We build and run cut-to-size plants for panel dealers and furniture makers, and we build the machines ourselves. Our next plants need a rear-loading CNC beam panel saw with a lift table and a pusher gantry. It must take whole stacks of chipboard from the plant's conveyors, part off a book of boards, feed it and saw it, with one operator at the front. Today two people load single boards of 188 kg with a hoist, which is slow and injures backs.

Each stack lies on a protection board, which has to leave at the rear, where staff collect it. The machine works two shifts in a dry, dusty hall on a 200 mm concrete floor.

| Need | Target or limit |
|---|---|
| Machines a year | 20 |
| Board | 5,600 x 2,070 x 25 mm |
| Cutting length | 5.6 m |
| Book | five boards, 125 mm, 940 kg |
| Stack | 600 mm high, 4,500 kg |
| Strip width | within ±0.2 mm |
| Panel feed | at least 80 m/min |
| Saw travel | at least 130 m/min |
| Protection boards out at the rear | up to 1,750 mm wide |
| Room | 16 m along the feed, 12.5 m across, 3.0 m high |
| Floor opening under the stack | at most 350 mm deep |
| Table height, to match the plant | 940 mm |
| Stack conveyors, from either side | rollers 400 mm over the floor |
| Supply | 400 V three-phase, 44 kW; air at 6 bar |
| Extraction hoses | 150 and 120 mm |
| Safety | ISO 19085-2; nobody reaches moving parts from the rear |
| Cost to build | €180,000 |

# The design

**What the loads are**

Three loads size this machine. The lift carries 4,500 kg of boards, a protection board of up to 160 kg and its own frame, about 2 t: 6,660 x 9.81 = 65 kN. The gantry has to slide a 940 kg book off the board below it; at a friction of 0.35 that takes 940 x 9.81 x 0.35 = 3.2 kN. And the saw has to pass through 125 mm of chipboard while the book lies still.

I put everything in one line: stack, roller table, saw, front tables. It comes to 14.1 m. A second lift in line would save the wait between stacks, but another board's width makes 16.2 m, over the room's 16 m. So there is one lift, and the gantry runs over it. The guards beside the stack conveyors reach out to 11.0 m across.

**Lifting a stack with 350 mm of pit**

The rollers have to meet the conveyors at 400 mm. I let them sink to 315 mm, so that a 600 mm stack on a 25 mm protection board lies no higher than the 940 mm table. The lift's I-beams are 300 mm high, and their undersides are then 290 mm below the floor. Under this frame a scissor lift would have to fold into 145 mm even at the conveyors' height, so it is out. Hoists from above would have to clear the pusher, whose cylinders reach 2.2 m. That leaves 0.8 m for a frame of 7 m span and its hoists, which is too tight.

So four Tr60 x 9 screws stand in folded columns at the corners. Each carries 16 kN on a jack rated at 50 kN. The lift uses only the lowest metre of its screws, but the braces on the left meet their columns up to 1,796 mm over the floor, so all four columns are 1,900 mm tall. One 11 kW gearmotor turns all four through line shafts, which is cheaper than four synchronised drives and can't run out of step. At 600 rpm, 2:1 jacks and 9 mm of lead the lift moves at 45 mm/s. Rated at 72 kN, it needs 72 x 0.045 / 0.33 = 9.8 kW. At 33% efficiency the screws also lock themselves. The beams sag about 6 mm under a stack, so the lift can rise 15 mm over table level.

For the protection boards I compare a powered conveyor with a chute. Wheels roll at a slope of a few per cent, and 10 degrees gives 18%. Ten aluminium tracks with wheel strips do it with no motor, which serves the cost. The pusher's fingers push the board off backward at table level.

**Pushing, gripping and measuring**

The pusher is a folded steel box, 6,580 mm long and 310 x 200 mm, closed by a 12 mm front plate that takes the threads for clamps and fingers. It runs on two welded I-beams. Their longest span, past the lift, is 4,235 mm; half of a one-tonne pusher bends it 0.7 mm. Without the middle leg the span would be 7,035 mm and the sag 3.4 mm.

One 4 kW servo drives a pinion at each end through a cross shaft, which keeps the beam square. With 12.7 N m, 8:1 and pinions of 78 mm it gives 2.5 kN steadily and 7.4 kN at peak, at 90 m/min. The 3.2 kN push lies above the steady rating, but lasts only seconds. A pinion's keyless locking set holds 350 N m; the whole peak is 7,400 x 0.039 = 289 N m. Pushing at book height tips the gantry, so counter rollers run under round bars.

The teeth have 0.25 mm of play, more than the strip tolerance. The motor's encoder alone won't do, and a magnetic scale on the right beam reads the pusher itself.

Four fingers push the book off the stack; eight clamps then feed it. An 80 mm cylinder gives 2.7 kN, and the jaw's lever turns that into 2.7 x 270 / 603 = 1.2 kN at the pad. The jaws open to 135 mm. Their stops go 40 mm past the cut, so the last strip comes out too.

**Sawing under a beam that must go up again**

The 450 mm blade rises 150 mm and stands 135 mm over the table. A 21 kW motor drives it at 3,900 rpm through a ribbed belt, and a 180 mm scorer runs 400 mm ahead. The carriage's 2 kW servo reaches 147 m/min. I weigh profile rails against hardened round bars with track rollers. The bars win on cost over 7.9 m; they lie in grooves ground after the bed is welded.

The pressure beam hangs on two 100 mm cylinders, which lift 8.0 kN. Its plates weigh about 280 kg in aluminium. In steel they would weigh 830 kg, and with 85 kg of shaft, rubber and fittings that is 9.0 kN: it would stay down. So it is aluminium. A shaft with a pinion and rack at each end keeps it level. Pressed on a full book it bends about 1 mm, which the 8 mm rubber soles take up.

**Making twenty a year**

Twenty a year don't pay for casting patterns. Frames are laser-cut, folded or sawn from stock sections, then welded. Seats and threads that must line up are machined after welding. Bearing housing, spindle and pinions are turned. Motors, jacks, cylinders, rollers, the long racks and wheel strips are bought.

**Cables, guards, assembly and service**

One energy chain in a trough feeds the pusher; a second lies on its side under the carriage and bends at 150 mm. The valves for the pusher's cylinders sit on the pusher itself, so a single air line goes out to it. Eight input hubs gather the switches.

At the front, a curtain of 136 flaps drops before the beam or the saws move. At the rear, a three-beam light barrier stands 1,490 mm behind the pusher's last position. Mesh fences close the rest, except beside the lift: those two openings take the plant's stack conveyors, which must bring guards of their own. For a side without a conveyor, each machine comes with a kit of fence posts and close mesh: 4.0 m backward from the outer end of the front fence, then up to 1.8 m in to the rear fence. The machine isn't started until it stands.

The bed is levelled and anchored first, then carriage, table and pressure beam go on. Lift, roller table and side beams follow, and the pusher runs in from the rear before the beams' ends are closed. For a blade change the carriage stops under a 15 kg aluminium hatch with a guard lock.

**Check against the brief**

- Cutting length: met. A 5,600 mm book against the fence lies from x = -2,825 to 2,775; the blade's axis travels from -3,003 to 3,483.
- Book: met. Blade 135 mm, jaws 135 mm, and 170 mm under the pressure beam's safety edge.
- Stack: met by calculation, 65 kN of 72.
- Strip width: to be tested; on short work the table's bending alone takes ±0.15 mm, see the end.
- Feed 90 m/min and saw 147 m/min: met.
- Protection boards: the tracks are 1,900 mm long and their stops take about 80 mm of that, so 1,750 mm fits. The board drops about 250 mm on to them; to be tested.
- Room: met as drawn, 14.1 x 11.0 m and 2.42 m high; the rear gate must fold open within the 1.9 m left along the feed. Pit: met, 290 mm.
- Table 940 mm: met. Conveyors at 400 mm: met, the rollers travel from 315 to 955 mm.
- Supply: met by calculation. The motors' shaft ratings add up to 43.5 kW; their losses come on top, so they mustn't all run at full load at once. The controller holds the lift while the saw cuts: (43.5 - 11) / 0.85 = 38 kW at 85% efficiency. The cylinders are sized for air at 6 bar.
- Extraction: met, one port of 150 mm and three of 120 mm.
- Safety: missed at the rear. By ISO 13855 the barrier's distance leaves (1,490 - 850) / 1,600 = 0.4 s to stop the pusher. It can't stop a protection board already sliding, and the tracks end 0.3 m inside it. The board tips once half of it is off the lift, and slides the last metre by itself: at 9.81 x 0.17 = 1.7 m/s² that takes √(2 x 1 / 1.7) = 1.1 s. The barrier would have to stand 1.6 x 1.1 + 0.85 = 2.6 m behind the tracks, and the room leaves 0.3 + 1.9 = 2.2 m. So a folding gate of close mesh must take its place, locked until drives and board rest, with the restart button outside; how long the board slides is to be tested. Still to be worked out are the leaves, which must span 6.3 m, their hinges and posts, and the lock. Nor is the rest of ISO 19085-2 shown: curtain, safety edge and the blades' run-down have to be checked against it before release.
- Floor and hall: open. The lift's columns bring 16 kN each, besides their own weight, on to the slab beside the pit; its edge and the anchors must be calculated for 200 mm of concrete, and the life of rollers, racks and lift nuts for two shifts in dust.
- Cost: not costed, so the €180,000 stays open until the bought parts are quoted and the work on the frames is priced. The single lift motor, the chute, the round bars and the welded frames serve it.

A weak spot remains. A short workpiece under the full pressure beam would bend the edge of the narrowest table plate, 260 mm wide, by about 2 mm. Over its 344 mm overhang that would put the strips of a full book 125 x 2 / 344 = 0.7 mm apart in width. So on work under 1 m two regulators on the saw's valves give the beam only 1 bar to press with. Its lifting side keeps 6 bar, or it couldn't rise off a hand. It then presses with 1.6 kN of air and 3.6 kN of weight, 5.2 kN instead of 13.0. The plate bends 2 x 5.2 / 13.0 = 0.8 mm, and the strips are 125 x 0.8 / 344 = 0.3 mm apart, or ±0.15 mm. Longer work lies on at least 760 mm of plate and can take the full pressure: 0.7 x 260 / 760 = 0.24 mm.

The rear gate and the fence kit aren't in the model that follows, and both hold up its release.

design.py (build123d, millimetres) builds the pieces and their assembly, and ends with product, the parts list, where each made piece names the folder of its shop programs. Its other words: bodies: what moves as one, the first standing still; joins: how the copies of a body hold; joints: a tree, each at 0 in the pose drawn; stops: copies that meet at the end of a range; loops: pins that close a linkage; couples: gears, screws, belts and cables; cables: drawn only; order: each copy with the way it comes from, and how far; show: about six seconds of the product at work; stands: false if it is held, hung or bolted down; mounted: what a wall, door or bench holds; yearly: how many are made in a year; spec: the ratings, loads, sizes and flows of such a product; drives: what moves each axis; tools: tool points with their payload. Part 1 of 7:

FILE: design.py
"""Rear-loading CNC beam panel saw, 5.6 m cut: board chute, lift table, pusher gantry, roller table and saw.

x runs along the cut, y is the feed (0 at the rear edge of the book), z is up.
"""
import math
from collections import defaultdict
from contextlib import contextmanager

from build123d import *


UP, DOWN, RIGHT, LEFT, FRONT, REAR = (0, 0, 1), (0, 0, -1), (1, 0, 0), (-1, 0, 0), (0, 1, 0), (0, -1, 0)
SIDES = (-1, 1)
CLEAR = {3: 3.4, 4: 4.5, 5: 5.5, 6: 6.6, 8: 9, 10: 11, 12: 13.5, 16: 17.5, 20: 22}  # ISO 273, medium
PITCH = {3: 0.5, 4: 0.7, 5: 0.8, 6: 1, 8: 1.25, 10: 1.5, 12: 1.75, 16: 2}  # ISO 261, coarse
FINE = {12: 1.25, 16: 1.5, 18: 1, 20: 1.5, 24: 1.5, 25: 1.5}  # piston rods to ISO 15552, limit switches, roller studs and plugs
BEND = 1.5  # inside radius of a fold, in thicknesses


def grid(us, vs):
    return [(u, v) for u in us for v in vs]


def both(size):
    return (-size, size)


# The work
TABLE_Z = 940
BOARD_L, BOARD_W, BOARD_T, BOARDS = 5600, 2070, 25, 5
BOOK_T = BOARDS * BOARD_T
FLOOR_T = 20  # every plate that lies on the floor
POST_FOOT = (240, 140)
POST_ANCHORS = grid(both(90), (0,))
POST_JACKS = [(-90, -45), (90, 45)]  # jacking bolts level a foot, which is then grouted and anchored

# Chute for the protection boards, up to 1750 wide, which the fingers push off backward
TRACK_W, TRACK_H, TRACK_L, TRACK_SLOPE = 100, 80, 1900, 10
TRACK_Y, TRACK_Z = -2005, 250  # underside of the low end
TRACK_PITCH, TRACK_GAP = 650, 740
TRACK_XS = sorted(side * (TRACK_GAP / 2 + i * TRACK_PITCH) for side in SIDES for i in range(5))
STOP_SIDES = (1, -1, 1, 1, -1, 1, 1, -1, 1, 1)  # the side of each track that carries its stop
HORN_TRACKS = (0, 2, 4, 5, 7, 9)
TRACK_ROWS = (15, 39)  # heights of the two rows of cells
STOP_SCREWS = [(35, TRACK_ROWS[0]), (100, TRACK_ROWS[1])]  # along the track, above its underside
SEAT_SCREW, GUSSET_SCREW = (165, TRACK_ROWS[0]), (1690, TRACK_ROWS[1])
HORN_SCREWS = [(1810, TRACK_ROWS[1]), (1875, TRACK_ROWS[0])]
STRIP_X, STRIP_Z, STRIP_SCREW = 29, 56, 1885
CHEEK_T = 8  # plates on the sides of the tracks
STOP_H, STOP_FACE, HORN_H = 440, (45, 6, 320), 355  # the horns end just under the table's level
BASE_Y, BASE_Z, BASE_SECTION = -1810, 70, (180, 70, 8)  # back, underside, channel
INNER_BASE, OUTER_BASE = (320, 1720), (2255, 3030)
FOOT_XS, FOOT_T = (450, 1560, 2350, 2835), 12
FOOT_ANCHORS = grid(both(100), (-135, 20))
POST_W, FOOT_POST_L, SUPPORT_POST_L = 70, 235, 470
SUPPORT_Y, SUPPORT_Z, SUPPORT_SECTION, SUPPORT_L = -280, 400, (120, 150, 5), 5900
SUPPORT_XS, SUPPORT_PAD, SUPPORT_BOLTS = (-2470, 0, 2470), (120, 10, 120), grid(both(47), both(45))

# Drive shafts, racks and rollers, shared by all axes
SHAFT, JOURNAL_D, COLLAR_L = (50, 5), 25, 10  # tube: diameter, wall
CROSS_SHAFT = (76, 4)  # of the lift: it whirls at 990 rpm and runs at 600
INPUT_L, HUB_L, SPIDER_T, HUB_FLOAT = 40, 50, 18, 3  # journals of the lift's jacks and motor; the line shafts' couplings
DRIVE_JOURNAL, PINION_JOURNAL = 48, 83
KEY_W, KEY_H, KEY_SEAT, KEY_L, LONG_KEY_L = 8, 7, 4, 25, 40  # DIN 6885 for a 25 shaft
KEYWAY_TO = 15.8
MODULE, PINION_TEETH, TOOTH_W, BACKLASH = 3, 26, 30, 0.25
TOOTH_PITCH, PINION_R = math.pi * MODULE, MODULE * PINION_TEETH / 2
RACK_H, RACK_TEETH, SHORT_RACK_TEETH, BED_RACKS, SIDE_RACKS = 30, 198, 34, 4, 5
RACK_L, SHORT_RACK_L = RACK_TEETH * TOOTH_PITCH, SHORT_RACK_TEETH * TOOTH_PITCH
RACK_TO_AXIS = RACK_H - MODULE + PINION_R  # from the rack's back
RACK_SCREWS, SHORT_RACK_SCREWS = (130, 930, 1730), (50, 270)
FLANGE_HOLES, FLANGE_RING, GRUB_Z = both(49.5), (2, 36), 31  # FYTB 25 TF
SPACER_L = PINION_JOURNAL - TOOTH_W - (FLANGE_RING[1] - FLANGE_RING[0])
WASHER_T = 3
LOCKING_SET = (50, 20)  # outside and width of a 25 x 50, good for 350 N m
ROLLER_R, ROLLER_W, ROLLER_OUT, ROLLER_BOSS = 31, 28, 28, (50, 12)  # NUKRE 62; its middle stands ROLLER_OUT off the plate
ECCENTRIC, STUD = (28, 22), (24, 49.5)  # diameters and lengths; turning the eccentric sets preload and mesh by 1 each way
GUIDE_D, BAR_D = 25, 30
BUSHING_AXIS, BUSHING_H, BUSHING_HOLES = 30, 60, grid(both(29), both(55))
BUFFER_D, BUFFER_L, BUFFER_NOSE = 45, 195, 62  # a hydraulic safety shock absorber: 1360 J in a stroke of 48
BUFFER_SCREWS = grid(both(26), both(26))
SWITCH_D, SWITCH_L, SWITCH_GAP, TAB_T, TAB_REACH = 18, 45, 5, 10, 90  # inductive limit switches, and the tabs that carry them
LOCK_L, LOCK_W, LOCK_SCREWS, TARGET_SCREWS = 180, 30, both(75), both(35)  # guard locks

# Lift
LIFT_Y, LIFT_DOWN, LIFT_UP = BOARD_W / 2, 500, BOOK_T + 15  # it sinks into a pit, and rises 15 over the table to make up for its sag
LIFT_L, LIFT_Z, LIFT_H, LIFT_FLANGE, LIFT_WEB = 7070, 210, 300, (150, 12), 8
LIFT_TOP, LIFT_BEAM_Y = LIFT_Z + LIFT_H, 995  # beams from the lift's middle
LIFT_CROSS_XS, LIFT_PATCH_XS = (1000, 3000), (1000, 2950, 3475)
END_BEAM_X, END_BEAM, END_CAP_T = 3495, (80, 200, 8), 12
CONVEYOR_D, CONVEYOR_Y, CONVEYOR_T = 108, 1065, 6  # roller; outer face and thickness of the side plates
AXLE_H = TABLE_Z - BOOK_T - CONVEYOR_D / 2 - LIFT_TOP
AXLE_L = 2 * (CONVEYOR_Y - CONVEYOR_T)
SIDE_PLATE_H, SIDE_PLATE_FOOT = 275, 45
CONVEYOR = {  # middle of the plate, its rollers from there
    "Inner roller plate": (762.5, (-637.5, -212.5, 212.5, 637.5)),
    "Middle roller plate": (1968.75, (-318.75, -106.25, 106.25, 318.75)),
    "Outer roller plate": (2752.5, (-212.5, 212.5)),
}
END_ROLLER_X, END_PLATE_SCREWS = 3395, (45, 155)
AXLE_SLOT, SPARE_HOLES = 12, grid((-127, -82), (95, 140))  # over each axle bolt; in the outer plates, toward the middle of the lift
DRUM_MOTOR_XS = (550, 2075)
COLUMN_X, COLUMN_Y = 3745, 1140  # the screws, from the lift's middle
COLUMN_W, COLUMN_D, COLUMN_T, COLUMN_BACK, COLUMN_H, COLUMN_CAP_T = 400, 150, 8, 85, 1900, 15  # the braces meet them up to 1796
COLUMN_ANCHORS, COLUMN_JACKS = grid(both(150), (-150,)), grid(both(90), (-165,)) + grid(both(150), (75,))
LINE_Z, JACK_FACE, JACK_TOP = 100, 76, 185  # line shafts, the inputs' shoulders, collar
JACK_SCREWS, JACK_PARTS = grid(both(92), both(50)), ("Jack case", "Lift screw", "Lift nut", "Jack input")
LEFT_JACK_PARTS = [f"Left-hand {name.lower()}" for name in JACK_PARTS]
SCREW_D, SCREW_LEAD, JACK_RATIO = 60, 9, 2  # Tr60 x 9
ARM_Z, ARM_T, ARM_END, NUT_FLANGE_T = LIFT_TOP + END_BEAM[1], 40, 110, 25
LIFT_SWITCH_ZS = (ARM_Z - LIFT_DOWN + 5, ARM_Z + ARM_T + LIFT_UP - 5)
NUT_SCREWS, SHOE_SCREWS, SHOE_T, SHOE_PLAY = grid(both(60), (0,)), grid((-160,), (-45, -15)), 25, 0.5  # the shoes are set in their screw holes
LIFT_MOTOR_SCREWS, LIFT_MOTOR_FACE = grid(both(135), (60, 200)), 120
CROSS_SHAFT_L, SIDE_SHAFT_L = COLUMN_X - JACK_FACE - LIFT_MOTOR_FACE, 2 * (COLUMN_Y - JACK_FACE)  # between the shoulders
BRACE_SECTION, BRACE_ANGLE, BRACE_RUN = (200, 100, 5), 60, 910
BRACE_L, BRACE_ANCHORS = BRACE_RUN / math.cos(math.radians(BRACE_ANGLE)), grid(both(170), (0,))

# Side beams
SIDE_X, SIDE_Y, SIDE_L, SIDE_Z = 3430, -850, 9390, 1350
SIDE_W, SIDE_H, SIDE_FLANGE, SIDE_WEB = 180, 200, 15, 10
SEAT_CUT, STRIP_SEAT, RACK_SEAT, SCALE_SEAT = 0.5, 38, 78, 52  # ground into the welded and straightened beam: depth, and widths from the inner edge
SIDE_TOP, SIDE_FLOOR, SIDE_CEILING, SIDE_ROOF = SIDE_Z + SIDE_H, SIDE_FLANGE - SEAT_CUT, SIDE_H - SIDE_FLANGE + SEAT_CUT, SIDE_H - SEAT_CUT
LEG_YS, LEG_D, LEG_CAP_T = (-735, 3500, 6300), 230, 15
LEG_L = SIDE_Z - LEG_CAP_T - FLOOR_T
LEG_SCREWS, LEG_ANCHORS, LEG_JACKS = grid(both(35), both(60)), grid(both(120), (0,)), grid(both(120), both(110))
RUN_X, RACK_X = -72, -30  # from the right beam's middle
RUN_L, RUN_STRIP = 4640, (35, 12)
RUN_STARTS, RUN_SCREWS = (55, 55 + RUN_L), (250, 1650, 3050, 4450)
END_T, END_SCREWS = 10, [(30, 175), (70, 175), (70, 30)]
BUFFER_AT, BUFFER_BLOCK = (-29, 48), (45, 100, 50)  # beside the rollers and under the pinion
BUFFER_YS, BLOCK_BOLTS = (165, SIDE_L - 105), (36, 64)  # the blocks' faces, from the beam's rear end; their bolts, from there
PUSHER_SWITCH_YS = [y - end * (BUFFER_L + 30) for end, y in zip(SIDES, BUFFER_YS)]
STOP_BOX_AT, STOP_BOX_SCREWS = (58, 105), grid((0,), both(30))
TROUGH_X, TROUGH_Z, TROUGH_SECTION = -3450, 1670, (180, 115, 2.5)
TROUGH_L, TROUGH_SCREWS, TROUGH_SCREW_X = SIDE_L / 2, (300, 4400), -20
CHAIN_W, CHAIN_H, CHAIN_BAND, CHAIN_R, CHAIN_LOOP_Y = 160, 50, 40, 140, 3365
CHAIN_END, CHAIN_SCREWS = 80, grid(both(60), (28,))  # its fixed end lies CHAIN_END into the front trough
SCALE_X = -47

# Roller table
RAIL_XS = (-2900, -2130, -1380, -1020, -700, -220, 240, 700, 960, 1400, 2060, 2900)
RAIL_Y, RAIL_L, RAIL_Z, RAIL_SECTION = 2310, 3115, 800, (60, 80, 3)
RAIL_END, SLEEVE_D = 50, 14  # from a rail's ends to its screws
BEARER_YS = (*(RAIL_Y + i * RAIL_L / 2 for i in range(4)), RAIL_Y + 2 * RAIL_L - 100)  # the rails sag 0.3 between them
BEARER_SECTION, BEARER_L = (200, 100, 8), 5900
SHORT_RAIL_XS, SHORT_RAIL_L = both(2700), RAIL_L / 2  # on the last span they raise the ends of the boards to the saw's table
TABLE_POST_X, TABLE_POST_L = 1600, RAIL_Z - BEARER_SECTION[1] - FLOOR_T
TRANSFER_XS, TRANSFER_W, TRANSFER_Y, TRANSFER_L, TRANSFER_T = (575, 1670, 2770), 290, 2125, 175, 8
WHEEL_R, WHEEL_STUD = 36, 8
TRANSFER_WHEEL = (45, 4 - WHEEL_R)

# Pusher; its own y is 0 on its front face
PUSHER_Y, PUSHER_L, PUSHER_D, PUSHER_H, PUSHER_WALL, PUSHER_FRONT = 7850, 6580, 200, 310, 6, 12
PUSHER_PLATE_T, PUSHER_PLATE = 20, (-440, 180)
PUSHER_OUT = PUSHER_L / 2 + 2 * PUSHER_PLATE_T  # outer face of the end carriages
PUSHER_AXIS = (-100, SIDE_CEILING - RACK_TO_AXIS)
PUSHER_BOLTS = grid((-165, -35), (50, 270))
PUSHER_RUNNERS = grid((-380, 120), (SIDE_FLOOR + RUN_STRIP[1] + ROLLER_R,))
PUSHER_COUNTERS = grid((-300, 40), (SIDE_CEILING - GUIDE_D - ROLLER_R,))
BUMPER = (90, 60, 40)  # under the pinion
PUSHER_RANGE = [SIDE_Y + y - end * (BUFFER_L + BUMPER[1] / 2) - PUSHER_Y - PUSHER_AXIS[0] for end, y in zip(SIDES, BUFFER_YS)]
SIDE_RACK_Y = PUSHER_Y + PUSHER_AXIS[0] - 909.5 * TOOTH_PITCH  # a gap lies over the pinion's top tooth
SERVO_SCREWS, SERVO_FACE = grid(both(105), both(70)), 80
READER_SCREWS = grid((-360, -320), (260,))
CHAIN_POST_X, CHAIN_POST_L = -3230, 280
CHAIN_FIXED = (TROUGH_X, SIDE_Y + TROUGH_L + CHAIN_END, TROUGH_Z + TROUGH_SECTION[2])
CHAIN_MOVING = (TROUGH_X, PUSHER_Y - PUSHER_D / 2, SIDE_Z + PUSHER_H + CHAIN_POST_L + 10)
BOX_X, BOX_Y, BOX_SIZE, BOX_ARM = 2315, 160, (730, 200, 430), 40
HUB_XS, HUB_Z = (-1750, -780, 1750), 280  # inputs for the cylinders' switches
BOX_SCREWS, LID_SCREWS = grid(both(315), (60, 140)), grid(both(350), (15, 415))
VALVES, VALVE_PITCH, VALVE_AT, GLAND_ZS = 22, 17.5, (80, 120), (120, 180)
VALVE_SCREWS = grid([VALVE_AT[0] + x for x in both(VALVES * VALVE_PITCH / 2 + 18)], VALVE_AT[1:])
HOSE_SLOT = (VALVE_SCREWS[0][0] - 50, VALVE_SCREWS[1][0], 24, 60)  # in the box's floor
PCB_SIZE, PCB_AT, PCB_HOLES = (140, 80, 1.6), (-180, 290), grid((-65, 0, 65), both(35))
PCB_PLUGS = ((-35, 31), (30, 31), (32, -27))  # supply and bus, read head, valves

# Clamps; their own z is 0 on the table
CLAMP_XS = (-2045, -1280, -940, -500, 385, 815, 1260, 2150)
CLAMP_LIFT, JAW_STROKE, CLAMP_STOP, CLAMP_TIP = 160, 63, 780, 820  # the stops push the last strip 40 past the cut
CLAMP_POST, CLAMP_POST_Y, CLAMP_TOP = (70, 30), 63, 530
RUNNER_Z, RUNNER_SCREWS, RAIL_HOLES = 462, grid(both(41), both(31)), (250, 330, 410, 490)  # guide of size 35
CLAMP_GAP, CLAMP_CHEEK, CLAMP_CAP_Z, CLAMP_PLATE = 43, 6, 232, 12
CLAMP_STOP_SCREWS = grid((CLAMP_STOP - 30,), (30, 105))  # in slots: the eight stops are set in line with the cut
JAW_BEVEL, CLAMP_SETTING = (5, 20), 3  # depth and angle of the lead-in; height and stop are set so far each way
JAW_PIVOT, JAW_PIN, JAW_T, PIN_D, JAW_BUSH_D = (200, 90), (470, 118), 15, 16, 22
CLEVIS_PIN_D, CLEVIS_W, CLEVIS_L, PLUG = 20, 40, 80, (25, 7)  # ISO 8140 for an M20 rod; thread of the plug that shuts its pin in
PAD, PAD_AT, PAD_TILT, PAD_SHOE_T = (64, 30, 12), (CLAMP_TIP - 17, 137), 6.5, 6  # 0.7 MPa; it lies flat at half of its opening
CLAMP_SLOT = 80  # ways for the clamps in the table and the pressure beam

# Push-off fingers and height probes
FINGER_XS, FINGER_STROKE, FINGER_H, FINGER_BACK_T = (-1515, -385, 260, 1450), 200, 875, 16
FINGER_SCREWS = grid(both(48), (60, 270))
FINGER_RODS, FINGER_AXIS, FINGER_ROD_L, FINGER_FACE = (40, 160), 100, 780, 205
FINGER_PLATES, FINGER_PLATE_T, FINGER_YOKE_Z, FINGER_BUSH_D = (0, 505), 25, -40, 30
PROBE_XS, PROBE_STROKE, PROBE_Z = both(625), 150, 20
PROBE_WHEELS = grid((70, 155), (-234,))

# Air cylinders to ISO 15552. Bore: side, length without stroke, bolt square, bolt, rod, rod thread
CYLINDERS = {40: (54, 105, 38, 6, 16, 12), 63: (75, 121, 56.5, 8, 20, 16), 80: (93, 128, 72, 10, 25, 20), 100: (110, 138, 89, 10, 25, 20)}
CYLINDER_CAP, REAR_BOSS = 35, 4
CYLINDER_BOSSES = {40: (35, 22), 63: (45, 29), 80: (45, 33), 100: (55, 38)}  # diameter of both centring bosses, length of the front one
# Guided cylinders. Bore: width, thickness, guide rod, its x, bolt, its x
GUIDED = {25: (93, 44, 12, 34, 6, 20), 50: (148, 64, 20, 55, 8, 34), 125: (230, 140, 25, 80, 10, 103)}
GUIDED_YOKE = (5, 20)  # gap under the body, far face of the yoke
PROBE_BOLTS, ALIGNER_BOLTS, SCORER_BOLTS = (30, 170), (260, 390), (25, 75)

# Saw; its own y is 0 on the cut line
SAW_Y, BED_X, BED_HALF, BED_Y, BED_SECTION = 9050, -3750, 3950, 425, (150, 300, 10)
PLATE_T, SLOT = 20, 12
TABLE_BEVEL, CLAMP_NOTCH = (8, 20), 100  # depth and angle of the rear edge's lead-in; the lower jaws' ways in the front plates
BED_TOP = TABLE_Z - PLATE_T
BED_Z, BED_IN, BED_OUT = BED_TOP - BED_SECTION[1], BED_Y - BED_SECTION[0] / 2, BED_Y + BED_SECTION[0] / 2
BED_CAP_T, BED_END_T, BED_END_SCREWS = 15, 15, both(90)
FRONT_JOINTS, TABLE_EDGE, TABLE_PITCH = (-500, 2400, 2950), 60, 900  # between the front plates; screws from a plate's ends, and their widest pitch
HATCH_LEDGE, HAND_SLOT, HAND_SLOT_Y = (50, 300, 8), (100, 28), 250
HATCH_X, HATCH_LOCK_Z = sum(FRONT_JOINTS[1:]) / 2, 885
STAND_XS, STAND_ANCHORS, STAND_JACKS = (-3560, -1100, 1100, 3560), grid((0,), both(560)), grid(both(140), both(560))
SKIRT_SCREWS = grid((250, 1975, 3700), (BED_Z + 50,))
UPRIGHT_X, UPRIGHT_W, BRIDGE_Z, BRIDGE_T = 3560, 300, 1900, 20
BRIDGE_SCREWS, COVER_SCREWS = both(90), (1050, 1800)
LEDGE, GUIDE_LEDGE_Z, RACK_LEDGE_Z, WAY_Y, WAY_SCREWS = (45, 25), 640, 860, 328, range(50, BED_HALF, 550)
LEDGE_ROOT, WAY_GROOVE = 7, (7, 0.5)  # the ledges are welded on level, then ground up to the weld; the bar lies on its groove's floor and both edges
LEDGE_TOP, WAY_SEAT = LEDGE[1] - SEAT_CUT, LEDGE[1] - SEAT_CUT - WAY_GROOVE[1]  # over the ground underside
BED_RACK_X, BED_RACK_Y = BED_X + 50, 322
ALIGNER_X, ALIGNER_Z, ALIGNER_BORE, ALIGNER_STROKE, ALIGNER_PAD_T = 3190, 1060, 125, 400, 15  # its 7.4 kN slide a whole book against the angle fence
ANGLE_X, ANGLE_SECTION, ANGLE_LEAD, ANGLE_GAP = -2825, (40, 120), 60, 5  # the angle fence: face, bar, mitre of its lead-in, height over the table
ANGLE_YS, FRONT_ANGLE_YS, ANGLE_BOLTS, ANGLE_HOLE_D = (-2250, -170), (215, 335), both(35), 16  # the wide holes let it be set square
ANGLE_POST_YS = [y - SAW_Y for y in BEARER_YS[3:]]
JUNCTION_AT, JUNCTION_SCREWS = (-250, 330), grid(both(165), (0,))
SERVICE_AT, SERVICE_SCREWS = (220, 400), grid(both(60), (0,))
SAW_HUBS, EARTH_AT, FRONT_STOP_Z = ((180, 900), (400, 560)), (-250, 60), 1300
SAW_VALVES, SAW_VALVE_AT = 10, (0, 700)
SAW_VALVE_SCREWS = grid(both(SAW_VALVES * VALVE_PITCH / 2 + 18), SAW_VALVE_AT[1:])
CABLE_HOLE_Z, CARRIAGE_CHAIN_X, CARRIAGE_CHAIN_R = 108, -40, 150  # the carriage's chain lies on its side, and bends at 7.5 diameters of its thickest cable
TRAY_X, TRAY_L, TRAY_SECTION, TRAY_SCREW = -3700, 3740, (384, 180, 3), (60, 193)  # its screw, from the middle of a leg, lies over the chain
SIDE_CHAIN_SCREWS = [(-along, CABLE_HOLE_Z + across) for across, along in CHAIN_SCREWS]
CHAIN_WALL_Y = TRAY_SECTION[2] - BED_IN
CHAIN_LUG_Y = CHAIN_WALL_Y + CHAIN_H + 2 * CARRIAGE_CHAIN_R
DUCT_X, DUCT_Y, DUCT_SECTION, DUCT_SCREW_Y, LIP = -3600, 111, (150, 162, 3), 201, (60, 3)  # the suction duct under the carriage
DUCT_L = BED_X + 2 * BED_HALF + BED_CAP_T - DUCT_X
PORT_D, PORT_Z = 150, 110  # its extraction port

# Saw carriage; its own x is 0 on the main spindle
PARK_X, CARRIAGE_XS, CARRIAGE_Y, CARRIAGE_T, CARRIAGE_Z = 3450, (-700, 620), 300, 20, 220
CARRIAGE_FLOOR_T, CARRIAGE_END_T, CARRIAGE_SWITCH_Y = 15, 12, 250
CARRIAGE_BUFFERS = grid(both(CARRIAGE_Y - CARRIAGE_T / 2), (BED_Z + BED_SECTION[1] / 2,))  # they meet the ends of its side walls
CARRIAGE_ROLLERS = grid((-510, 560), (GUIDE_LEDGE_Z + WAY_SEAT + GUIDE_D + ROLLER_R,))
CARRIAGE_COUNTER = (25, GUIDE_LEDGE_Z - ROLLER_R)
CARRIAGE_PINION, GEARHEAD_SCREWS = (-620, RACK_LEDGE_Z - RACK_TO_AXIS), grid(both(52), both(52))
CARRIAGE_RANGE = (BED_X - BED_CAP_T + BUFFER_NOSE - CARRIAGE_XS[0] - PARK_X, BED_X + 2 * BED_HALF + BED_CAP_T - BUFFER_NOSE - CARRIAGE_XS[1] - PARK_X)
BLADE_D, BLADE_BORE, BLADE_T, BLADE_Z, BLADE_LIFT = 450, 75, 3.5, 700, 150
DRIVE_PINS, DRIVE_PIN_D, DRIVE_PIN_L = grid((0,), both(48.5)), 10, 18  # the blade can't slip and undo its bolt
SLIDE_Y, SLIDE_T = -130, 20  # rear face of the plate that carries spindle and motor
SLIDE_BARS, SLIDE_BUSH_ZS, BAR_TOP, BAR_BRACKET_T = (-200, 510), (305, 545), 780, 25
SLIDE_CYLINDER, SLIDE_BORE, SLIDE_LUG_Z, LUG_T = (-50, -200), 100, 560, 30
MOTOR_AT, MOTOR_SCREWS, HOUSING_SCREWS = (330, 430), grid(both(76), both(76)), grid(both(40), both(40))
SPINDLE_D, BEARING_D, BEARING_W, HOUSING = 35, 72, 17, (-145, -25)  # a 6207 locates the blade; an NU 207 takes the belt's pull and lets the spindle grow
COVER_T, BEARING_SCREWS = 3, grid(both(28.5), both(28.5))
PULLEY_W, SPINDLE_PULLEY_D, MOTOR_PULLEY_D, MOTOR_SHAFT_D, BELT = 49, 105, 140, 38, (36, 5)
RIBS, RIB_PITCH, GROOVE = 10, 3.56, (3.4, 0.5, 40)  # ISO 9982 PK; a groove's depth, floor and angle
BELT_ANGLE = math.degrees(math.atan2(MOTOR_AT[1] - BLADE_Z, MOTOR_AT[0]))
BELT_TAKE_UP, MOTOR_FLANGE_R, TENSION_BLOCK = 16, 125, (30, 20, 20)
MOTOR_KEYWAY = (10, 22.3)  # DIN 6885 for a 38 shaft
SCORER_AT, SCORER_D, SCORER_BORE, SCORER_LIFT = (-400, 812), 180, 45, 40
SCORER_FEET, SCORER_SHELF_T, SCORER_AXIS = grid(both(68), (-180, -60)), 15, 60
SCORER_SHIFT, SHIFT_BASE_T, SHIFT_TABLE_T = 2.5, 18, 12  # a motor sets the scorer into the main blade's kerf
SPANNER_HOLES, SPANNER_HOLE_D = grid((0,), both(16)), 6.5  # a pin spanner goes through the flange and holds the arbor
SCORER_SHELF_Z = -SCORER_AXIS - SHIFT_TABLE_T - SHIFT_BASE_T
SCORER_CYLINDER_Z = SCORER_AT[1] + SCORER_SHELF_Z - SCORER_SHELF_T - GUIDED_YOKE[1]
CHIP_HOOD, CHIP_HOOD_YS, CHIP_T = [(-250, 755), (-250, 460), (100, 460), (240, 600), (240, 755)], (-30, 160), 3  # round the main blade, open at the top
CHIP_POSTS = [(-130, 490), (60, 490), (150, 660)]
SPOUT_X, SPOUT, SPOUT_L, SLEEVE, SLEEVE_L = -150, (160, 80, 3), 190, (180, 100, 8), 225  # the spout slides in the sleeve as the blade rises
SUCTION_SHOE, SUCTION_HOLE, SUCTION_SCREWS = (500, 76, 35), (164, 70), grid(both(120), both(50))
STRIP_BLADE, STRIP_POST, STRIP_RAIL_Z, STRIP_CYLINDER = (-552, -502, 10), (40, 20), 15, (-527, 58)  # the strip aligner rises through the saw's slot

# Pressure beam; its own z is 0 under the soles
PRESS_Z, PRESS_L, PRESS_W, PRESS_H, PRESS_WALL, PRESS_END_T = 1130, 6720, 320, 640, 6, 20
PRESS_STROKE, PRESS_OUT = PRESS_Z - TABLE_Z, PRESS_L / 2 + PRESS_END_T
RUBBER_T, SOLE_T, LID_T, SOLE_GAP, SOLE_WEB = 8, 10, 8, 10, 12
PRESS_RIB_XS = (-2700, *((a + b) / 2 for a, b in zip(CLAMP_XS, CLAMP_XS[1:])), 2700)  # one between each two clamps
PRESS_CYLINDER_X, PRESS_LOCK, PRESS_BUSH, LEVEL_AXIS = 3480, 170, (105, 350), (-60, 370)
LEVEL_X = PRESS_OUT + FLANGE_RING[0] + PINION_JOURNAL - TOOTH_W / 2  # middle of the levelling pinions
LEVEL_RACK_Z = PRESS_Z + LEVEL_AXIS[1] - 27.5 * TOOTH_PITCH
RACK_POST, HANGER_XS, HANGER, HANGER_SCREWS = (40, 70), (-1800, 150, 1800), (80, 20), both(58)
EDGE_L, EDGE_W, EDGE_Z, EDGE_WALL, EDGE_HEAD = 6700, 45, 30, 3, 8  # the safety edge; its head lies on the lips of its carrier, at EDGE_Z
EDGE_LEAD, EDGE_RISE = 20, 40  # it meets a hand before the soles do, and gives way
EDGE_TOP = EDGE_Z + EDGE_HEAD + EDGE_RISE + EDGE_WALL
EDGE_SCREWS = grid(range(-3300, 3301, 660), (EDGE_TOP + 15,))
HOOD_XS, HOOD_SCREWS = (-3110, -490, 3150), grid(both(118), (0,))

# Safety curtain on the operator's side: it drops to the table before the beam moves, and each flap rides up on the work under it
CURTAIN_Y, CURTAIN_L, CURTAIN_SECTION = 405, 6810, (160, 80, 2.5)  # its rail, a welded box
FLAP_Y, FLAP_W, FLAP_T, FLAP_DROP, FLAP_HEAD = 355, 45, 4, 175, (49, 20)
FLAP_XS = range(-3375, 3376, 50)
CURTAIN_X, CURTAIN_Z = UPRIGHT_X - UPRIGHT_W / 2, PRESS_Z + FLAP_DROP + CURTAIN_SECTION[1]  # the cylinders' backs, the rail's top
CURTAIN_COVER, CURTAIN_COVER_Z, CURTAIN_COVER_SCREWS = (620, 100, 3), 1460, grid(both(CURTAIN_X + 40), both(240))
CURTAIN_COVER_L = 2 * (CURTAIN_X + 60)

# Front tables
AIR_XS, AIR_Y, AIR_SIZE, AIR_TOP_T, AIR_WALL = (-2200, 0, 2200), SAW_Y + BED_OUT + 10, (650, 2000, 120), 6, 4
BLOWER_PAD = (230, 90, 10)
AIR_LEGS, AIR_LEG_L, BLOWER_SCREWS = (300, 1700), TABLE_Z - AIR_TOP_T - AIR_SIZE[2] - FLOOR_T, grid(both(95), (0,))
NOZZLE_D, NOZZLES = 14, grid((-220, 0, 220), range(125, AIR_SIZE[1], 250))

# Sensors and guards. The openings beside the lift take the plant's stack conveyors, with guards of their own
ROD_D, MAST_X, MAST_YS, MAST_Z, MAST_L, MAST_ARM_L = 16, 3575, (-500, 2780), 780, 1520, 390
MAST_ARMS = ((2265, 1195, 825), (2265, 1195))
LEG_ROD_X, LEG_ROD_Z, LEG_ROD_L, LEG_CLAMP_SCREWS = 30, 1230, 600, grid(both(24), (0,))
CLIP_Z, CLIP_REACH, LEG_SPARE_Z = 1120, 42, 530
FENCE_H, FENCE_POST, POST_WALL, FENCE_PITCH, FENCE_TUBE, FENCE_WALL = 2340, 80, 6, 1250, 40, 2
PANEL_Z, PANEL_H, PANEL_SCREWS, MESH = 150, 2170, (250, 1920), (50, 75, 3)
REAR_FENCE, FENCE_X, FENCE_Y, GATE_PITCH = ((-3830, -760), (3660, -700)), 4180, 3250, 540
LAST_PITCH = 1360  # closes the fence to within 150 of the saw
CORNER_PITCH = 370  # closes the rear fences to within 20 of the light barrier's posts
CLOSE_MESH = (22, 100, 3)  # beside the pusher: slots under 20 are safe at 120 by ISO 13857
DOOR_POSTS = ((FENCE_X, FENCE_Y + FENCE_PITCH), (FENCE_X, FENCE_Y + 2 * FENCE_PITCH))  # of its hinges and its lock
DOOR_GAP, DOOR_WALL, HINGE_ZS, HINGE, DOOR_LOCK_Z, HANDLE_Z = 10, 4, (250, 1800), (45, 10, 120), 1900, 950  # heights over the panel's foot
BARRIER_X, BARRIER_Y, BARRIER_H, BARRIER_W, BARRIER_T = 3175, -2290, 1525, 110, 5
BARRIER_ANCHORS, BARRIER_SCREWS = grid(both(95), both(190)), (180, 1180)  # beams at 300, 700 and 1100, by ISO 13855


# ---------------------------------------------------------------- Features, used inside BuildPart

BASE = (Align.CENTER, Align.CENTER, Align.MIN)
XY, XZ, YZ = Plane.XY, Plane.XZ, Plane.YZ


def rect(u0, u1, v0, v1):
    return [(u0, v0), (u1, v0), (u1, v1), (u0, v1)]


def centred(width, height):
    return rect(-width / 2, width / 2, -height / 2, height / 2)


def outline(plane, points, radius=0):
    if sum(u0 * v1 - u1 * v0 for (u0, v0), (u1, v1) in zip(points, [*points[1:], points[0]])) < 0:
        points = points[::-1]
    with BuildSketch(plane) as sketch:
        Polygon(*points, align=None)
        if radius:
            fillet(sketch.vertices(), radius)
    return sketch.sketch


def plate(plane, points, thickness, radius=0, mode=Mode.ADD):
    """A flat outline, half of its thickness to each side of the plane."""
    extrude(outline(plane.offset(-thickness / 2), points, radius), thickness, dir=plane.z_dir, mode=mode)


def holes(plane, d, points):
    with Locations(plane):
        with Locations(*points):
            Hole(d / 2)


def slots(plane, width, travel, points, angle=0, depth=50):
    with BuildSketch(plane) as sketch:
        with Locations(*points):
            SlotCenterToCenter(travel, width, rotation=angle)
    extrude(sketch.sketch, depth, both=True, mode=Mode.SUBTRACT)


def block(x0, x1, y0, y1, z0, z1, mode=Mode.ADD):
    with Locations(((x0 + x1) / 2, (y0 + y1) / 2, (z0 + z1) / 2)):
        Box(abs(x1 - x0), abs(y1 - y0), abs(z1 - z0), mode=mode)


def bosses(d, starts, way, length, mode=Mode.ADD):
    with Locations(*[Plane(start, z_dir=way) for start in starts]):
        Cylinder(d / 2, length, align=BASE, mode=mode)


def bores(d, starts, way, depth):
    bosses(d, starts, way, depth, Mode.SUBTRACT)


def turned(profile, mode=Mode.ADD):
    """A profile of (radius, z), revolved about z."""
    revolve(outline(XZ, profile), Axis.Z, mode=mode)


def ring(bore, d, z0, z1, edge=0.5):
    r, R = bore / 2, d / 2
    turned([(r + edge, z0), (R - edge, z0), (R, z0 + edge), (R, z1 - edge), (R - edge, z1), (r + edge, z1), (r, z1 - edge), (r, z0 + edge)])


def hexagon(across, z0, z1):
    with BuildSketch(XY.offset(z0)) as sketch:
        RegularPolygon(across / 2, 6, major_radius=False)
    extrude(sketch.sketch, z1 - z0)


def box_section(plane, width, height, wall):
    """EN 10219 hollow section."""
    with BuildSketch(plane) as sketch:
        RectangleRounded(width, height, 2 * wall)
        RectangleRounded(width - 2 * wall, height - 2 * wall, wall, mode=Mode.SUBTRACT)
    return sketch.sketch


def channel_section(plane, width, depth, wall):
    w = width / 2
    return outline(plane, [(-w, 0), (w, 0), (w, depth), (w - wall, depth), (w - wall, wall), (wall - w, wall), (wall - w, depth), (-w, depth)])


def folded_section(plane, width, depth, wall, legs=2):
    """A folded U with its back on the plane's x axis, or an L with its corner on the origin."""
    low = (Align.CENTER if legs == 2 else Align.MIN, Align.MIN)
    span = width if legs == 2 else 2 * width
    with BuildSketch(plane) as sketch:
        RectangleRounded(span, 2 * depth, (BEND + 1) * wall, align=low)
        with Locations((0 if legs == 2 else wall, wall)):
            RectangleRounded(span - 2 * wall, 2 * depth, BEND * wall, align=low, mode=Mode.SUBTRACT)
        Rectangle(width, depth, align=low, mode=Mode.INTERSECT)
    return sketch.sketch


def keyway(z0, z1, width=KEY_W, to=KEYWAY_TO):
    """The broach's corner radius is left off"""
    block(0, to, -width / 2, width / 2, z0, z1, Mode.SUBTRACT)


def key_shape(x, z, length=KEY_L):
    with BuildSketch(YZ.offset(x)) as sketch:
        with Locations((0, z)):
            SlotOverall(length, KEY_W, rotation=90)
    return sketch.sketch


def at_z(points, z):
    return [(x, y, z) for x, y in points]


def at_y(points, y):
    return [(x, y, z) for x, z in points]


def at_x(points, x):
    return [(x, y, z) for y, z in points]


def shifted(points, du, dv):
    return [(u + du, v + dv) for u, v in points]


def mirrored(points, side):
    return [(side * u, v) for u, v in points]


def on_track(along, above):
    """y and z of a point of a track, from its low end's underside."""
    slope = math.radians(TRACK_SLOPE)
    return (along * math.cos(slope) - above * math.sin(slope), along * math.sin(slope) + above * math.cos(slope))


def bolt_square(bore):
    half = CYLINDERS[bore][2] / 2
    return grid(both(half), both(half))


def cylinder_holes(bore, at=(0, 0)):
    """For the centring boss and the four screws of a cylinder to ISO 15552."""
    holes(XY, CYLINDER_BOSSES[bore][0] + 0.5, [at])
    holes(XY, CLEAR[CYLINDERS[bore][3]], shifted(bolt_square(bore), *at))


def guided_bolts(bore, rows):
    return grid(both(GUIDED[bore][5]), rows)


def yoke_holes(bore):
    """x and y of the tapped holes in a guided cylinder's yoke."""
    return grid(both(GUIDED[bore][0] / 2 - GUIDED[bore][4] - 2), (GUIDED[bore][1] / 2,))


# ---------------------------------------------------------------- Fasteners


def shank(d, length):
    return [(0, -length), (d / 2 - 0.5, -length), (d / 2, 0.5 - length)]


def make_cap_screw(d, length):
    head, key = {3: (5.5, 2.5), 4: (7, 3), 5: (8.5, 4), 6: (10, 5), 8: (13, 6), 10: (16, 8), 12: (18, 10)}[d]
    with BuildPart() as part:
        turned([*shank(d, length), (d / 2, 0), (head / 2, 0), (head / 2, 0.9 * d), (head / 2 - 0.1 * d, d), (0, d)])
        with BuildSketch(XY.offset(d)):
            RegularPolygon(key / 2, 6, major_radius=False)
        extrude(amount=-0.55 * d, mode=Mode.SUBTRACT)
    return part.part


def make_hex_bolt(d, length):
    across, height = {6: (10, 4), 8: (13, 5.3), 10: (16, 6.4), 12: (18, 7.5), 16: (24, 10)}[d]
    with BuildPart() as part:
        turned([*shank(d, length), (d / 2, 0), (0, 0)])
        hexagon(across, 0, height)
    return part.part


def make_flat_screw(d, length):
    head = 1.12 * d
    with BuildPart() as part:
        turned([*shank(d, length), (d / 2, d / 2 - head), (head, 0), (0, 0)])
        with BuildSketch():
            RegularPolygon(0.3 * d, 6, major_radius=False)
        extrude(amount=-0.44 * d, mode=Mode.SUBTRACT)
    return part.part


def make_set_screw(d, length):
    with BuildPart() as part:
        turned([*shank(d, length), (d / 2, 0), (0, 0)])
        with BuildSketch():
            RegularPolygon(d / 4, 6, major_radius=False)
        extrude(amount=-0.45 * d, mode=Mode.SUBTRACT)
    return part.part


def hex_nut(d, across, height):
    with BuildPart() as part:
        hexagon(across, 0, height)
        Hole(d / 2)
    return part.part


def make_nut_m6():
    return hex_nut(6, 10, 5.2)


def make_nut_m8():
    return hex_nut(8, 13, 6.8)


def make_lock_nut_m12():
    with BuildPart() as part:
        hexagon(18, 0, 10.8)
        Cylinder(8, 14.4, align=BASE)
        Hole(6)
    return part.part


def make_clamp_rod_nut():
    return hex_nut(12, 18, 6)


def make_finger_rod_nut():
    return hex_nut(16, 24, 8)


def make_rod_nut():
    return hex_nut(20, 30, 10)


def make_roller_nut():
    return hex_nut(STUD[0], 36, 12)


def washer(bore, d, thickness):
    with BuildPart() as part:
        Cylinder(d / 2, thickness, align=BASE)
        Hole(bore / 2)
    return part.part


def make_washer_m12():
    return washer(13, 24, 2.5)


def make_wide_washer_m8():
    return washer(8.4, 24, 2)


def make_wide_washer_m12():
    return washer(13, 37, 3)


def anchor_stud(grip):
    """Stud, washer and nut; its length in the concrete is left off"""
    with BuildPart() as part:
        turned([*shank(16, grip), (8, 0), (15, 0), (15, 3), (8, 3), (8, 44), (7, 45), (0, 45)])
        hexagon(24, 3, 18)
    return part.part


def make_foot_anchor():
    return anchor_stud(FOOT_T + FLOOR_T)


def make_anchor():
    return anchor_stud(FLOOR_T)


def make_post_foot():
    with BuildPart() as part:
        plate(XY, centred(*POST_FOOT), FLOOR_T, 10)
        holes(XY, CLEAR[16], POST_ANCHORS)
        holes(XY, 16, POST_JACKS)
    return part.part


def upright_tube(width, depth, wall, length):
    with BuildPart() as part:
        extrude(box_section(XY, width, depth, wall), length)
    return part.part


def flat_bar(width, depth, length):
    with BuildPart() as part:
        Box(width, depth, length, align=BASE)
    return part.part


def flat_plate(plane, points, thickness, radius=0):
    with BuildPart() as part:
        plate(plane, points, thickness, radius)
    return part.part


# ---------------------------------------------------------------- Shafts, gears, bearings and cylinders, shared by all axes


def shaft_stub(journal):
    """Welded into a shaft tube; z = 0 is its shoulder."""
    r, collar, spigot = JOURNAL_D / 2, SHAFT[0] / 2, SHAFT[0] / 2 - SHAFT[1] - 0.2
    turned([(0, -40), (spigot - 1, -40), (spigot, -39), (spigot, -COLLAR_L), (collar, -COLLAR_L), (collar, -5), (16.5, -2), (16.5, 0), (r, 0), (r, journal - 1), (r - 1, journal), (0, journal)])


def make_drive_stub():
    with BuildPart() as part:
        shaft_stub(DRIVE_JOURNAL)
        extrude(key_shape(JOURNAL_D / 2 - KEY_SEAT, DRIVE_JOURNAL / 2, LONG_KEY_L), KEY_H, mode=Mode.SUBTRACT)
    return part.part


def make_pinion_stub():
    with BuildPart() as part:
        shaft_stub(PINION_JOURNAL)
    return part.part


def shaft_tube(between_shoulders):
    d, wall = SHAFT
    with BuildPart() as part:
        Cylinder(d / 2, between_shoulders - 2 * COLLAR_L, align=BASE)
        Hole(d / 2 - wall)
    return part.part


def parallel_key(length):
    with BuildPart() as part:
        extrude(key_shape(0, 0, length), KEY_H)
    return part.part


def make_key():
    return parallel_key(KEY_L)


def make_long_key():
    return parallel_key(LONG_KEY_L)


def make_pinion():
    """Involute teeth of 20 degrees; a tooth points along x. Its bore centres it, and a locking set drives it."""
    pressure = math.radians(20)
    base, root, tip = PINION_R * math.cos(pressure), PINION_R - 1.25 * MODULE, PINION_R + MODULE

    def flank(tooth, side, r):
        roll = math.acos(min(1, base / r))
        half = (TOOTH_PITCH / 2 - BACKLASH) / (2 * PINION_R) + math.tan(pressure) - pressure - math.tan(roll) + roll
        angle = 2 * math.pi * tooth / PINION_TEETH + side * half
        return (r * math.cos(angle), r * math.sin(angle))

    with BuildPart() as part:
        with BuildSketch():
            with BuildLine():
                for i in range(PINION_TEETH):
                    for side in SIDES:
                        Line(flank(i, side, root), flank(i, side, base))
                        ThreePointArc(*[flank(i, side, r) for r in (base, PINION_R, tip)])
                    Line(flank(i, -1, tip), flank(i, 1, tip))
                    Line(flank(i, 1, root), flank(i + 1, -1, root))
            make_face()
        extrude(amount=TOOTH_W)
        Hole(JOURNAL_D / 2)
        bores(LOCKING_SET[0], [(0, 0, TOOTH_W)], DOWN, LOCKING_SET[1])
    return part.part


def make_locking_set():
    """Slackened, it lets its pinion turn on the shaft, to set the pusher square or the beam level. Its cones and screws are drawn in one"""
    d, width = LOCKING_SET
    with BuildPart() as part:
        ring(JOURNAL_D - 0.02, d + 0.04, -width, 0)  # as tightened: it presses on shaft and bore
        with PolarLocations((d + JOURNAL_D) / 4, 8):
            Cylinder(5, 6, align=BASE)
    return part.part


def toothed_rack(teeth, holes_at):
    """Along y, its back on z = 0 and its teeth below; it begins in the middle of a tooth."""
    lean, pitch_line = math.tan(math.radians(20)), MODULE - RACK_H
    gap = [(side * (TOOTH_PITCH / 4 - rise * lean), pitch_line + rise) for side, rise in ((-1, -MODULE), (-1, 1.25 * MODULE), (1, 1.25 * MODULE), (1, -MODULE))]
    gaps = [point for i in range(teeth) for point in shifted(gap, (i + 0.5) * TOOTH_PITCH, 0)]
    with BuildPart() as part:
        plate(YZ, [(0, 0), (0, -RACK_H), *gaps, (teeth * TOOTH_PITCH, -RACK_H), (teeth * TOOTH_PITCH, 0)], TOOTH_W)
        bores(8, at_z(grid((0,), holes_at), 0), DOWN, 16)
    return part.part


def rack_screws(lengths):
    return [i * RACK_L + y for i in range(lengths) for y in RACK_SCREWS]


def make_bed_rack():
    """Its butted lengths are drawn in one"""
    return toothed_rack(BED_RACKS * RACK_TEETH, rack_screws(BED_RACKS))


def make_side_rack():
    """Its butted lengths are drawn in one"""
    return toothed_rack(SIDE_RACKS * RACK_TEETH, rack_screws(SIDE_RACKS))


def make_levelling_rack():
    return toothed_rack(SHORT_RACK_TEETH, SHORT_RACK_SCREWS)


def make_pinion_spacer():
    with BuildPart() as part:
        ring(JOURNAL_D + 0.2, 33, 0, SPACER_L)
    return part.part


def make_end_washer():
    return washer(CLEAR[8], 48, WASHER_T)


def make_flange_bearing():
    """FYTB 25 TF, on z = 0."""
    with BuildPart() as part:
        plate(XY.offset(6.5), [(-78, 0), (0, -38), (78, 0), (0, 38)], 13, 12)
        bosses(26, at_z(grid(FLANGE_HOLES, (0,)), 0), UP, 13)
        bosses(68, [(0, 0, 0)], UP, 27)
        Hole(17.05)
        holes(XY, CLEAR[10], grid(FLANGE_HOLES, (0,)))
    return part.part


def make_flange_bearing_ring():
    with BuildPart() as part:
        ring(JOURNAL_D, 34, *FLANGE_RING)
        bores(6, [(0, 0, GRUB_Z)], FRONT, 20)
    return part.part


def make_roller_stud():
    """z = 0 is the plate's face, under the boss. Its eccentric is drawn concentric"""
    near, far = ROLLER_OUT - ROLLER_W / 2 - 0.1, ROLLER_OUT + ROLLER_W / 2 + 0.1
    seat, collar = ROLLER_BOSS[1], ECCENTRIC[0] / 2 - 0.01
    with BuildPart() as part:
        turned([*shank(STUD[0], STUD[1] - seat), (STUD[0] / 2, seat - ECCENTRIC[1]), (collar, seat - ECCENTRIC[1]), (collar, seat),
                (19, seat), (19, near), (14, near), (14, far), (19, far), (19, far + 1), (0, far + 1)])
        with BuildSketch(XY.offset(far + 1)):
            RegularPolygon(7, 6, major_radius=False)
        extrude(amount=-10, mode=Mode.SUBTRACT)
    return part.part


def make_roller_boss():
    return washer(ECCENTRIC[0], *ROLLER_BOSS)


def make_roller_ring():
    with BuildPart() as part:
        ring(28.1, 2 * ROLLER_R, ROLLER_OUT - ROLLER_W / 2, ROLLER_OUT + ROLLER_W / 2, 1)
    return part.part


def make_grooved_roller_stud():
    return make_roller_stud()


def make_grooved_roller_ring():
    groove = GUIDE_D / 2 + 0.1
    with BuildPart() as part:
        ring(28.1, 2 * ROLLER_R + 12, ROLLER_OUT - ROLLER_W / 2, ROLLER_OUT + ROLLER_W / 2, 1)
        with Locations((0, 0, ROLLER_OUT)):
            Torus(ROLLER_R + groove, groove, mode=Mode.SUBTRACT)
    return part.part


def make_guide_wheel():
    """A sealed wheel on its M8 stud, in one"""
    with BuildPart() as part:
        turned([*shank(WHEEL_STUD, 8), (WHEEL_STUD / 2, 0), (9, 0), (9, 3), (WHEEL_R - 3, 3), (WHEEL_R, 6), (WHEEL_R, 20), (WHEEL_R - 3, 23), (0, 23)])
        hexagon(13, 23, 28)
    return part.part


def shock_absorber(tip):
    """Body and plunger, in one"""
    r, body = BUFFER_D / 2, tip - BUFFER_NOSE
    turned([(0, tip - BUFFER_L), (r, tip - BUFFER_L), (r, body), (7, body), (7, tip - 12), (17, tip - 12), (17, tip - 2), (15, tip), (0, tip)])


def make_buffer():
    with BuildPart() as part:
        shock_absorber(BUFFER_L)
        turned([*shank(12, 18), (6, 0), (0, 0)])
    return part.part


def make_flange_buffer():
    """Its flange lies on the outside of a bed end."""
    with BuildPart() as part:
        shock_absorber(BED_END_T + BUFFER_NOSE)
        plate(XY.offset(-6), centred(70, 70), 12, 6)
        holes(XY, CLEAR[8], BUFFER_SCREWS)
    return part.part


def make_limit_switch():
    """With its lock nut, which bears on z = 0; it looks downward."""
    with BuildPart() as part:
        turned([*shank(SWITCH_D, TAB_T), (SWITCH_D / 2, SWITCH_L - TAB_T), (0, SWITCH_L - TAB_T)])
        hexagon(24, 0, 4)
    return part.part


def make_switch_tab():
    with BuildPart() as part:
        block(-TAB_REACH, 20, -20, 20, -TAB_T, 0)
        holes(XY, SWITCH_D, [(0, 0)])
    return part.part


def make_guard_lock():
    """Along x, its back on y = 0."""
    with BuildPart() as part:
        plate(XZ.offset(-LOCK_W / 2), centred(LOCK_L, LOCK_W), LOCK_W, 4)
        holes(XZ, CLEAR[6], grid(LOCK_SCREWS, (0,)))
    return part.part


def make_ball_bushing():
    """Tandem housing for a 30 bar along z, its foot on y = 0."""
    with BuildPart() as part:
        plate(XY, rect(-39, 39, 0, BUSHING_H), 155, 3)
        holes(XY, BAR_D + 0.05, [(0, BUSHING_AXIS)])
        holes(XZ, CLEAR[8], BUSHING_HOLES)
    return part.part


def guide_rod(d, length, thread, ends):
    with BuildPart() as part:
        Cylinder(d / 2, length, align=BASE)
        for z, way in ((0, UP), (length, DOWN))[:ends]:
            bores(thread, [(0, 0, z)], way, 2.6 * thread)
    return part.part

def round_way(length, holes_at):
    """A hardened bar along y, tapped from above."""
    with BuildPart() as part:
        bosses(GUIDE_D, [(0, 0, 0)], FRONT, length)
        bores(8, at_z(grid((0,), holes_at), GUIDE_D / 2), DOWN, 18)
    return part.part


def barrel_length(bore, stroke, lock=0):
    return CYLINDERS[bore][1] + stroke + lock


def cylinder_ports(bore, stroke, lock=0):
    """How far the fittings stand out, and their heights over the front face; a rod lock has the third."""
    return CYLINDERS[bore][0] / 2 + 12, (lock + CYLINDER_CAP / 2, barrel_length(bore, stroke, lock) - CYLINDER_CAP / 2, *[lock / 2] * bool(lock))


def cylinder_barrel(bore, stroke, lock=0):
    """Its front face on z = 0; the rod leaves downward."""
    side, _, _, bolt, rod, _ = CYLINDERS[bore]
    length, (boss, nose) = barrel_length(bore, stroke, lock), CYLINDER_BOSSES[bore]
    with BuildPart() as part:
        plate(XY.offset(length / 2), centred(side - 5, side - 5), length, side / 5)
        for z, height in (((lock + CYLINDER_CAP) / 2, lock + CYLINDER_CAP), (length - CYLINDER_CAP / 2, CYLINDER_CAP)):
            plate(XY.offset(z), centred(side, side), height, 5)
        bores(bore, [(0, 0, CYLINDER_CAP + lock)], UP, length - lock - 2 * CYLINDER_CAP)
        bosses(boss, [(0, 0, 0)], DOWN, nose)
        bosses(boss, [(0, 0, length)], UP, REAR_BOSS)
        bores(rod + 0.1, [(0, 0, -nose)], UP, nose + CYLINDER_CAP + lock)
        bores(bolt, at_z(bolt_square(bore), 0), UP, 18)
        bores(bolt, at_z(bolt_square(bore), length), DOWN, 18)
        bosses(14, [(0, side / 2, z) for z in cylinder_ports(bore, stroke, lock)[1]], FRONT, 12)  # push-in fittings
    return part.part


def piston(bore, stroke, reach, lock=0):
    """Piston and rod, drawn in: the rod's shoulder is reach below the barrel."""
    _, length, _, _, rod, _ = CYLINDERS[bore]
    z = CYLINDER_CAP + lock + stroke
    bosses(bore - 0.1, [(0, 0, z)], UP, length - 2 * CYLINDER_CAP)
    bosses(rod, [(0, 0, z)], DOWN, z + reach)


def cylinder_rod(bore, stroke, reach, thread_length, lock=0):
    with BuildPart() as part:
        piston(bore, stroke, reach, lock)
        bosses(CYLINDERS[bore][5], [(0, 0, -reach)], DOWN, thread_length)
    return part.part


def guided_body(bore, stroke, rows):
    """Its back on y = 0, its front face on z = 0; the yoke leaves downward."""
    width, thick, rod, rod_x, bolt, _ = GUIDED[bore]
    with BuildPart() as part:
        plate(XY.offset(stroke / 2 + 30), rect(-width / 2, width / 2, 0, thick), stroke + 60, 4)
        holes(XY, rod + 0.05, grid(both(rod_x), (thick / 2,)))
        bores(bore, [(0, thick / 2, 20)], UP, stroke + 25)
        bores(rod + 0.1, [(0, thick / 2, 0)], UP, 20)
        holes(XZ, CLEAR[bolt], guided_bolts(bore, rows))
    return part.part


def guided_yoke(bore, stroke):
    width, thick, rod, rod_x, bolt, _ = GUIDED[bore]
    gap, face = GUIDED_YOKE
    with BuildPart() as part:
        block(-width / 2, width / 2, 2, thick - 2, -gap, -face)
        holes(XY, bolt, yoke_holes(bore))
        bosses(rod, at_z(grid(both(rod_x), (thick / 2,)), -gap), UP, stroke + 60)
        bosses(rod, [(0, thick / 2, -gap)], UP, gap + stroke + 20)
        bosses(bore - 0.1, [(0, thick / 2, stroke + 20)], UP, 25)
    return part.part


# ---------------------------------------------------------------- Chute


def make_sole_plate():
    with BuildPart() as part:
        plate(XY, rect(-190, 190, -240, 70), FLOOR_T, 8)
        holes(XY, 16, FOOT_ANCHORS)
    return part.part


def make_foot_plate():
    with BuildPart() as part:
        plate(XY, rect(-135, 135, -170, 55), FOOT_T, 8)
        holes(XY, CLEAR[16], FOOT_ANCHORS)
    return part.part


def make_foot_post():
    return upright_tube(POST_W, POST_W, 4, FOOT_POST_L)


def make_support_post():
    return upright_tube(POST_W, POST_W, 4, SUPPORT_POST_L)


def make_support_pad():
    with BuildPart() as part:
        plate(XZ, centred(SUPPORT_PAD[0], SUPPORT_PAD[2]), SUPPORT_PAD[1], 8)
        holes(XZ, CLEAR[8], SUPPORT_BOLTS)
    return part.part


def base_beam(ends):
    with BuildPart() as part:
        extrude(channel_section(Plane(x_dir=UP, z_dir=RIGHT, origin=(0, 0, 0)), *BASE_SECTION), (ends[1] - ends[0]) / 2, both=True)
        holes(XZ, CLEAR[12], grid(both((ends[1] - ends[0]) / 2 - 50), (-40,)))
    return part.part


def make_inner_base_beam():
    return base_beam(INNER_BASE)


def make_outer_base_beam():
    return base_beam(OUTER_BASE)


def make_support_beam():
    with BuildPart() as part:
        extrude(box_section(YZ, *SUPPORT_SECTION), SUPPORT_L / 2, both=True)
        bores(8, at_y([bolt for x in SUPPORT_XS for bolt in shifted(SUPPORT_BOLTS, x, 0)], -SUPPORT_SECTION[0] / 2), FRONT, SUPPORT_SECTION[2])
    return part.part


def track_section():
    """Outline and voids of the extrusion: six cells under two lipped grooves."""
    w = TRACK_W / 2
    half = [(w, 0), (w, 24), (w - 2, 24), (w - 2, 30), (w, 30), (w, TRACK_H), (STRIP_X + 10, TRACK_H), (STRIP_X + 10, TRACK_H - 5), (STRIP_X + 13, TRACK_H - 5), (STRIP_X + 13, STRIP_Z),
            (STRIP_X - 13, STRIP_Z), (STRIP_X - 13, TRACK_H - 5), (STRIP_X - 10, TRACK_H - 5), (STRIP_X - 10, TRACK_H)]
    cells = [rect(x - 12, x + 12, z - 9.5, z + 9.5) for x, z in grid((-STRIP_X, 0, STRIP_X), TRACK_ROWS)]
    return half + mirrored(half, -1)[::-1], [*cells, rect(-11, 11, STRIP_Z - 2, TRACK_H - 5)]


def make_track():
    rim, voids = track_section()
    tapped = [*STOP_SCREWS, SEAT_SCREW, GUSSET_SCREW, *HORN_SCREWS]
    with BuildPart() as part:
        middle = XZ.offset(-TRACK_L / 2)
        plate(middle, rim, TRACK_L)
        for void in voids:
            plate(middle, void, TRACK_L, mode=Mode.SUBTRACT)
        for side in SIDES:
            bores(6, at_x(tapped, side * TRACK_W / 2), (-side, 0, 0), 12)
        bores(6, at_z(grid(both(STRIP_X), (STRIP_SCREW,)), STRIP_Z), DOWN, 10)
    return part.part


def make_track_strip():
    """A strip of small wheels, in one"""
    with BuildPart() as part:
        block(-12.7, 12.7, 0, TRACK_L, 0, 18.5)
        block(-9.7, 9.7, 0, STRIP_SCREW - 12, 0, 48)
        bosses(32, [(-8, y, 38) for y in range(18, STRIP_SCREW - 28, 54)], RIGHT, 16)
        holes(XY, CLEAR[6], [(0, STRIP_SCREW)])
    return part.part


def make_track_stop():
    with BuildPart() as part:
        plate(YZ, [(0, 0), (125, 0), (125, 75), (70, 105), (70, STOP_H), (40, STOP_H), (0, 105)], CHEEK_T, 4)
        holes(YZ, CLEAR[6], STOP_SCREWS)
        holes(YZ, CLEAR[8], grid((52,), (200, 290, 380)))
    return part.part


def make_stop_face():
    return flat_bar(*STOP_FACE)


def make_track_seat():
    back, top = BASE_Y - TRACK_Y, BASE_Z + BASE_SECTION[0] - TRACK_Z
    with BuildPart() as part:
        plate(YZ, [(back - 62, top), (back - 4, top), (back - 4, top + 75), (back - 62, top + 65)], CHEEK_T)
        holes(YZ, CLEAR[6], [on_track(*SEAT_SCREW)])
    return part.part


def make_track_gusset():
    """Its origin is its screw."""
    y, z = on_track(*GUSSET_SCREW)
    back, low = SUPPORT_Y - TRACK_Y - y, SUPPORT_Z + 12 - TRACK_Z - z
    with BuildPart() as part:
        plate(YZ, [(back, low), (back, 30), (-45, 12), (-45, -55), (back - 15, low)], CHEEK_T)
        holes(YZ, CLEAR[6], [(0, 0)])
    return part.part
